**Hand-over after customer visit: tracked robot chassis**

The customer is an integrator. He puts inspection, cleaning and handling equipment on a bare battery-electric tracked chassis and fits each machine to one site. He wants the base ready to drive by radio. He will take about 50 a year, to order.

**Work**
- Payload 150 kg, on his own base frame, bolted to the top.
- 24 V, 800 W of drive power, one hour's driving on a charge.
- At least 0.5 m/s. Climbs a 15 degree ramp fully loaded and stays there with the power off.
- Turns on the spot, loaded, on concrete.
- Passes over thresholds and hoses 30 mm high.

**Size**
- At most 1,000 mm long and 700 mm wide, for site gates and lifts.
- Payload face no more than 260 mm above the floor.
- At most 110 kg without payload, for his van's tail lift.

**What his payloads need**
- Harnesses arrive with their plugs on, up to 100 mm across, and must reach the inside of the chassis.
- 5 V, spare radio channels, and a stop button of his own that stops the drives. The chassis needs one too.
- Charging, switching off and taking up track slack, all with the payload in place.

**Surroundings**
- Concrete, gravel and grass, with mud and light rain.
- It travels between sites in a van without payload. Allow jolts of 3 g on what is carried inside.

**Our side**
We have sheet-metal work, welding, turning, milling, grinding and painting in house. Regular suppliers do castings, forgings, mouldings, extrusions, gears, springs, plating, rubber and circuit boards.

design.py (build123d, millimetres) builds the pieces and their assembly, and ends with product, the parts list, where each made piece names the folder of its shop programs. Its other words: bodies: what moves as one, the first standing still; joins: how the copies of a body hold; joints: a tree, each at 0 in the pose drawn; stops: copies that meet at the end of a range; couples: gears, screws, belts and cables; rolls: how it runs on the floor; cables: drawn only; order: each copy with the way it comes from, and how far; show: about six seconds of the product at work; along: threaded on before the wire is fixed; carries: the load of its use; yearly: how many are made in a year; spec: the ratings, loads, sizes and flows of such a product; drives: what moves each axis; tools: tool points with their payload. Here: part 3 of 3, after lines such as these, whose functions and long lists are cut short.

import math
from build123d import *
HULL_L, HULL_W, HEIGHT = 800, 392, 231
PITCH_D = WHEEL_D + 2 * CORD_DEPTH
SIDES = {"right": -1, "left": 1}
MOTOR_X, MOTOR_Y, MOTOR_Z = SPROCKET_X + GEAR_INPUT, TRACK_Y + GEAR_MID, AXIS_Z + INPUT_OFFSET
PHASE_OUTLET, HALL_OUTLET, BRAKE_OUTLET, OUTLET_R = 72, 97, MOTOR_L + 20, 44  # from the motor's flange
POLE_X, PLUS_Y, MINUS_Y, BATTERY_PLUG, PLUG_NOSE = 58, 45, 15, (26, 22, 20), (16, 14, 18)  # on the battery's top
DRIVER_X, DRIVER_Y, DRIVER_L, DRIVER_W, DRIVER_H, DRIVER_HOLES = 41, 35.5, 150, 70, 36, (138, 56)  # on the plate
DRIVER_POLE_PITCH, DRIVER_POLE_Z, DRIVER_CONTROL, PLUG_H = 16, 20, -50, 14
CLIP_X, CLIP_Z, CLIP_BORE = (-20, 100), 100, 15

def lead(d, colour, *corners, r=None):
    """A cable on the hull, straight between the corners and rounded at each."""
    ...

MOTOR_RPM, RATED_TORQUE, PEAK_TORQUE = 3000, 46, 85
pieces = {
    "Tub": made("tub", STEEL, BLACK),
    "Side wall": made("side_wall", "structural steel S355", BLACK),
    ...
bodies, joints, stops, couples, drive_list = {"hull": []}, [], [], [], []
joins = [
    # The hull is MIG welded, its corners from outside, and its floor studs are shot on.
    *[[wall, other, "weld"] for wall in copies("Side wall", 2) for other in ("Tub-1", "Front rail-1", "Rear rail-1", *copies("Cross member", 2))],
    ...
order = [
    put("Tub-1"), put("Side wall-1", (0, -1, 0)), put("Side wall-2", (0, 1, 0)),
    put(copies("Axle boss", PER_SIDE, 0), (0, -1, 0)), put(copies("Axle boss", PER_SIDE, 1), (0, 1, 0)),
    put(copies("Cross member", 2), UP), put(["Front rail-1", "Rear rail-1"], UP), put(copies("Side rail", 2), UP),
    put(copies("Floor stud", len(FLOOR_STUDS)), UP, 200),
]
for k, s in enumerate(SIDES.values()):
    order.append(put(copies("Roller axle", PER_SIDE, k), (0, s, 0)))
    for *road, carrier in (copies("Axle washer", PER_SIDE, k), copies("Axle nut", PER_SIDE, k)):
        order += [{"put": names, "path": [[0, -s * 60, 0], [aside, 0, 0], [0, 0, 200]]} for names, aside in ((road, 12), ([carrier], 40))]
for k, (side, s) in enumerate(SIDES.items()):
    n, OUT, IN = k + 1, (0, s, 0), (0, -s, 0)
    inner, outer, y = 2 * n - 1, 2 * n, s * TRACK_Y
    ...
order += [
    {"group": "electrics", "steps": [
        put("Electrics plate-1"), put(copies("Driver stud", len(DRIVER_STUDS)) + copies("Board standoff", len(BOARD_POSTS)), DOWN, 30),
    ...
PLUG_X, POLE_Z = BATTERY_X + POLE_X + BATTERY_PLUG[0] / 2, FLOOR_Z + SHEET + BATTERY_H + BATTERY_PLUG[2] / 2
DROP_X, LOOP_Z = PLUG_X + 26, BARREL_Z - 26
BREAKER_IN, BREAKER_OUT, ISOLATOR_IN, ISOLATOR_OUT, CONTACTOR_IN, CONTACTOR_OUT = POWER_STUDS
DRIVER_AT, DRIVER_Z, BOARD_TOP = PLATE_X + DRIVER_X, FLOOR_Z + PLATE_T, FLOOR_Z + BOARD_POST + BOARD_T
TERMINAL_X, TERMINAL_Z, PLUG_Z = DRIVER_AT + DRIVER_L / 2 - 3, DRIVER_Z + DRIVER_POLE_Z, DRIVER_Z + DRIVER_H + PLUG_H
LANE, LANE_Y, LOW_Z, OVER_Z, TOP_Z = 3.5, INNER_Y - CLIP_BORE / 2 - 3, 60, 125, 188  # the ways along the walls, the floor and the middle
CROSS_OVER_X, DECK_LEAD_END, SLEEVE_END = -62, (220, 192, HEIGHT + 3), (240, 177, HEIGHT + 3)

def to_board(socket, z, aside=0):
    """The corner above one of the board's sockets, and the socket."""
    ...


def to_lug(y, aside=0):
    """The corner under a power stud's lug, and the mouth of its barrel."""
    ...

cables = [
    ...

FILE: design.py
    lead(6, "white", DECK_LEAD_END, SLEEVE_END),
    *[lead(1.5, colour, SLEEVE_END, (290, 148 + 5 * k, HEIGHT + 1)) for k, colour in enumerate(("white", "yellow", "red", "green", "blue", "black"))],
]
for k, (side, s) in enumerate(SIDES.items()):
    y, outlet, lane = s * DRIVER_Y, s * (MOTOR_Y - OUTLET_R), s * LANE - LANE_Y
    plus = to_lug(CONTACTOR_OUT, -s * 2.8)[::-1]
    minus = [(x, MINUS_Y - s * 3, height) for x, height in ((PLUG_X, POLE_Z), (DROP_X - s * 3, POLE_Z), (DROP_X - s * 3, CLIP_Z + LANE))]
    for colour, start, pole, z in (("red", plus, -1, CLIP_Z - LANE), ("black", minus, 1, CLIP_Z + LANE)):
        back, end = CROSS_OVER_X - 10 + (2 * s + pole) * LANE, y + pole * DRIVER_POLE_PITCH / 2
        cables.append(lead(5.5, colour, *start, (start[-1][0], lane, z), (back, lane, z), (back, end, TERMINAL_Z), (TERMINAL_X, end, TERMINAL_Z)))
    for d, colour, x in ((9, "black", MOTOR_X + PHASE_OUTLET), (5, "grey", MOTOR_X + HALL_OUTLET)):
        cables.append(lead(d, colour, (x, outlet, MOTOR_Z), (x, y, MOTOR_Z), (x, y, PLUG_Z)))
    brake = to_board(f"{side} brake", MOTOR_Z)
    cables += [
        lead(4, "blue", (MOTOR_X + BRAKE_OUTLET, outlet, MOTOR_Z), (MOTOR_X + BRAKE_OUTLET, brake[0][1], MOTOR_Z), *brake),
        lead(5, "grey", (DRIVER_AT + DRIVER_CONTROL, y, PLUG_Z), (DRIVER_AT + DRIVER_CONTROL, y, OVER_Z), *to_board(f"{side} driver", OVER_Z))]

RUNS = ((700, 1.8), (-500, 2.8), (0, 1.4))
show = [{"move": {"roll": x, **{f"{side} drive": round(math.degrees(2 * x / PITCH_D)) for side in SIDES}}, "seconds": seconds} for x, seconds in RUNS]

product = {
    "name": "Tracked robot chassis",
    "yearly": 50,
    "pieces": pieces,
    "bodies": bodies,
    "joins": joins,
    "joints": joints,
    "stops": stops,
    "couples": couples,
    "drives": drive_list,
    "tools": [{"on": "Deck-1", "at": [0, 0, HEIGHT], "payload_kg": 150}],
    "rolls": {"along": [1, 0, 0], "wheels": []},  # it runs on its tracks, so no wheel touches the floor; it also turns on the spot
    "carries": [{"on": ["Deck-1"], "newtons": 1470}],
    "cables": cables,
    "order": order,
    "show": show,
    "spec": {"size": [900, 600, None], "grams": 95000, "volts": 24, "watts": 800, "run_hours": 1,
             "loads": [{"joint": f"{side} drive", "newton_metres": PEAK_TORQUE} for side in SIDES]},
}
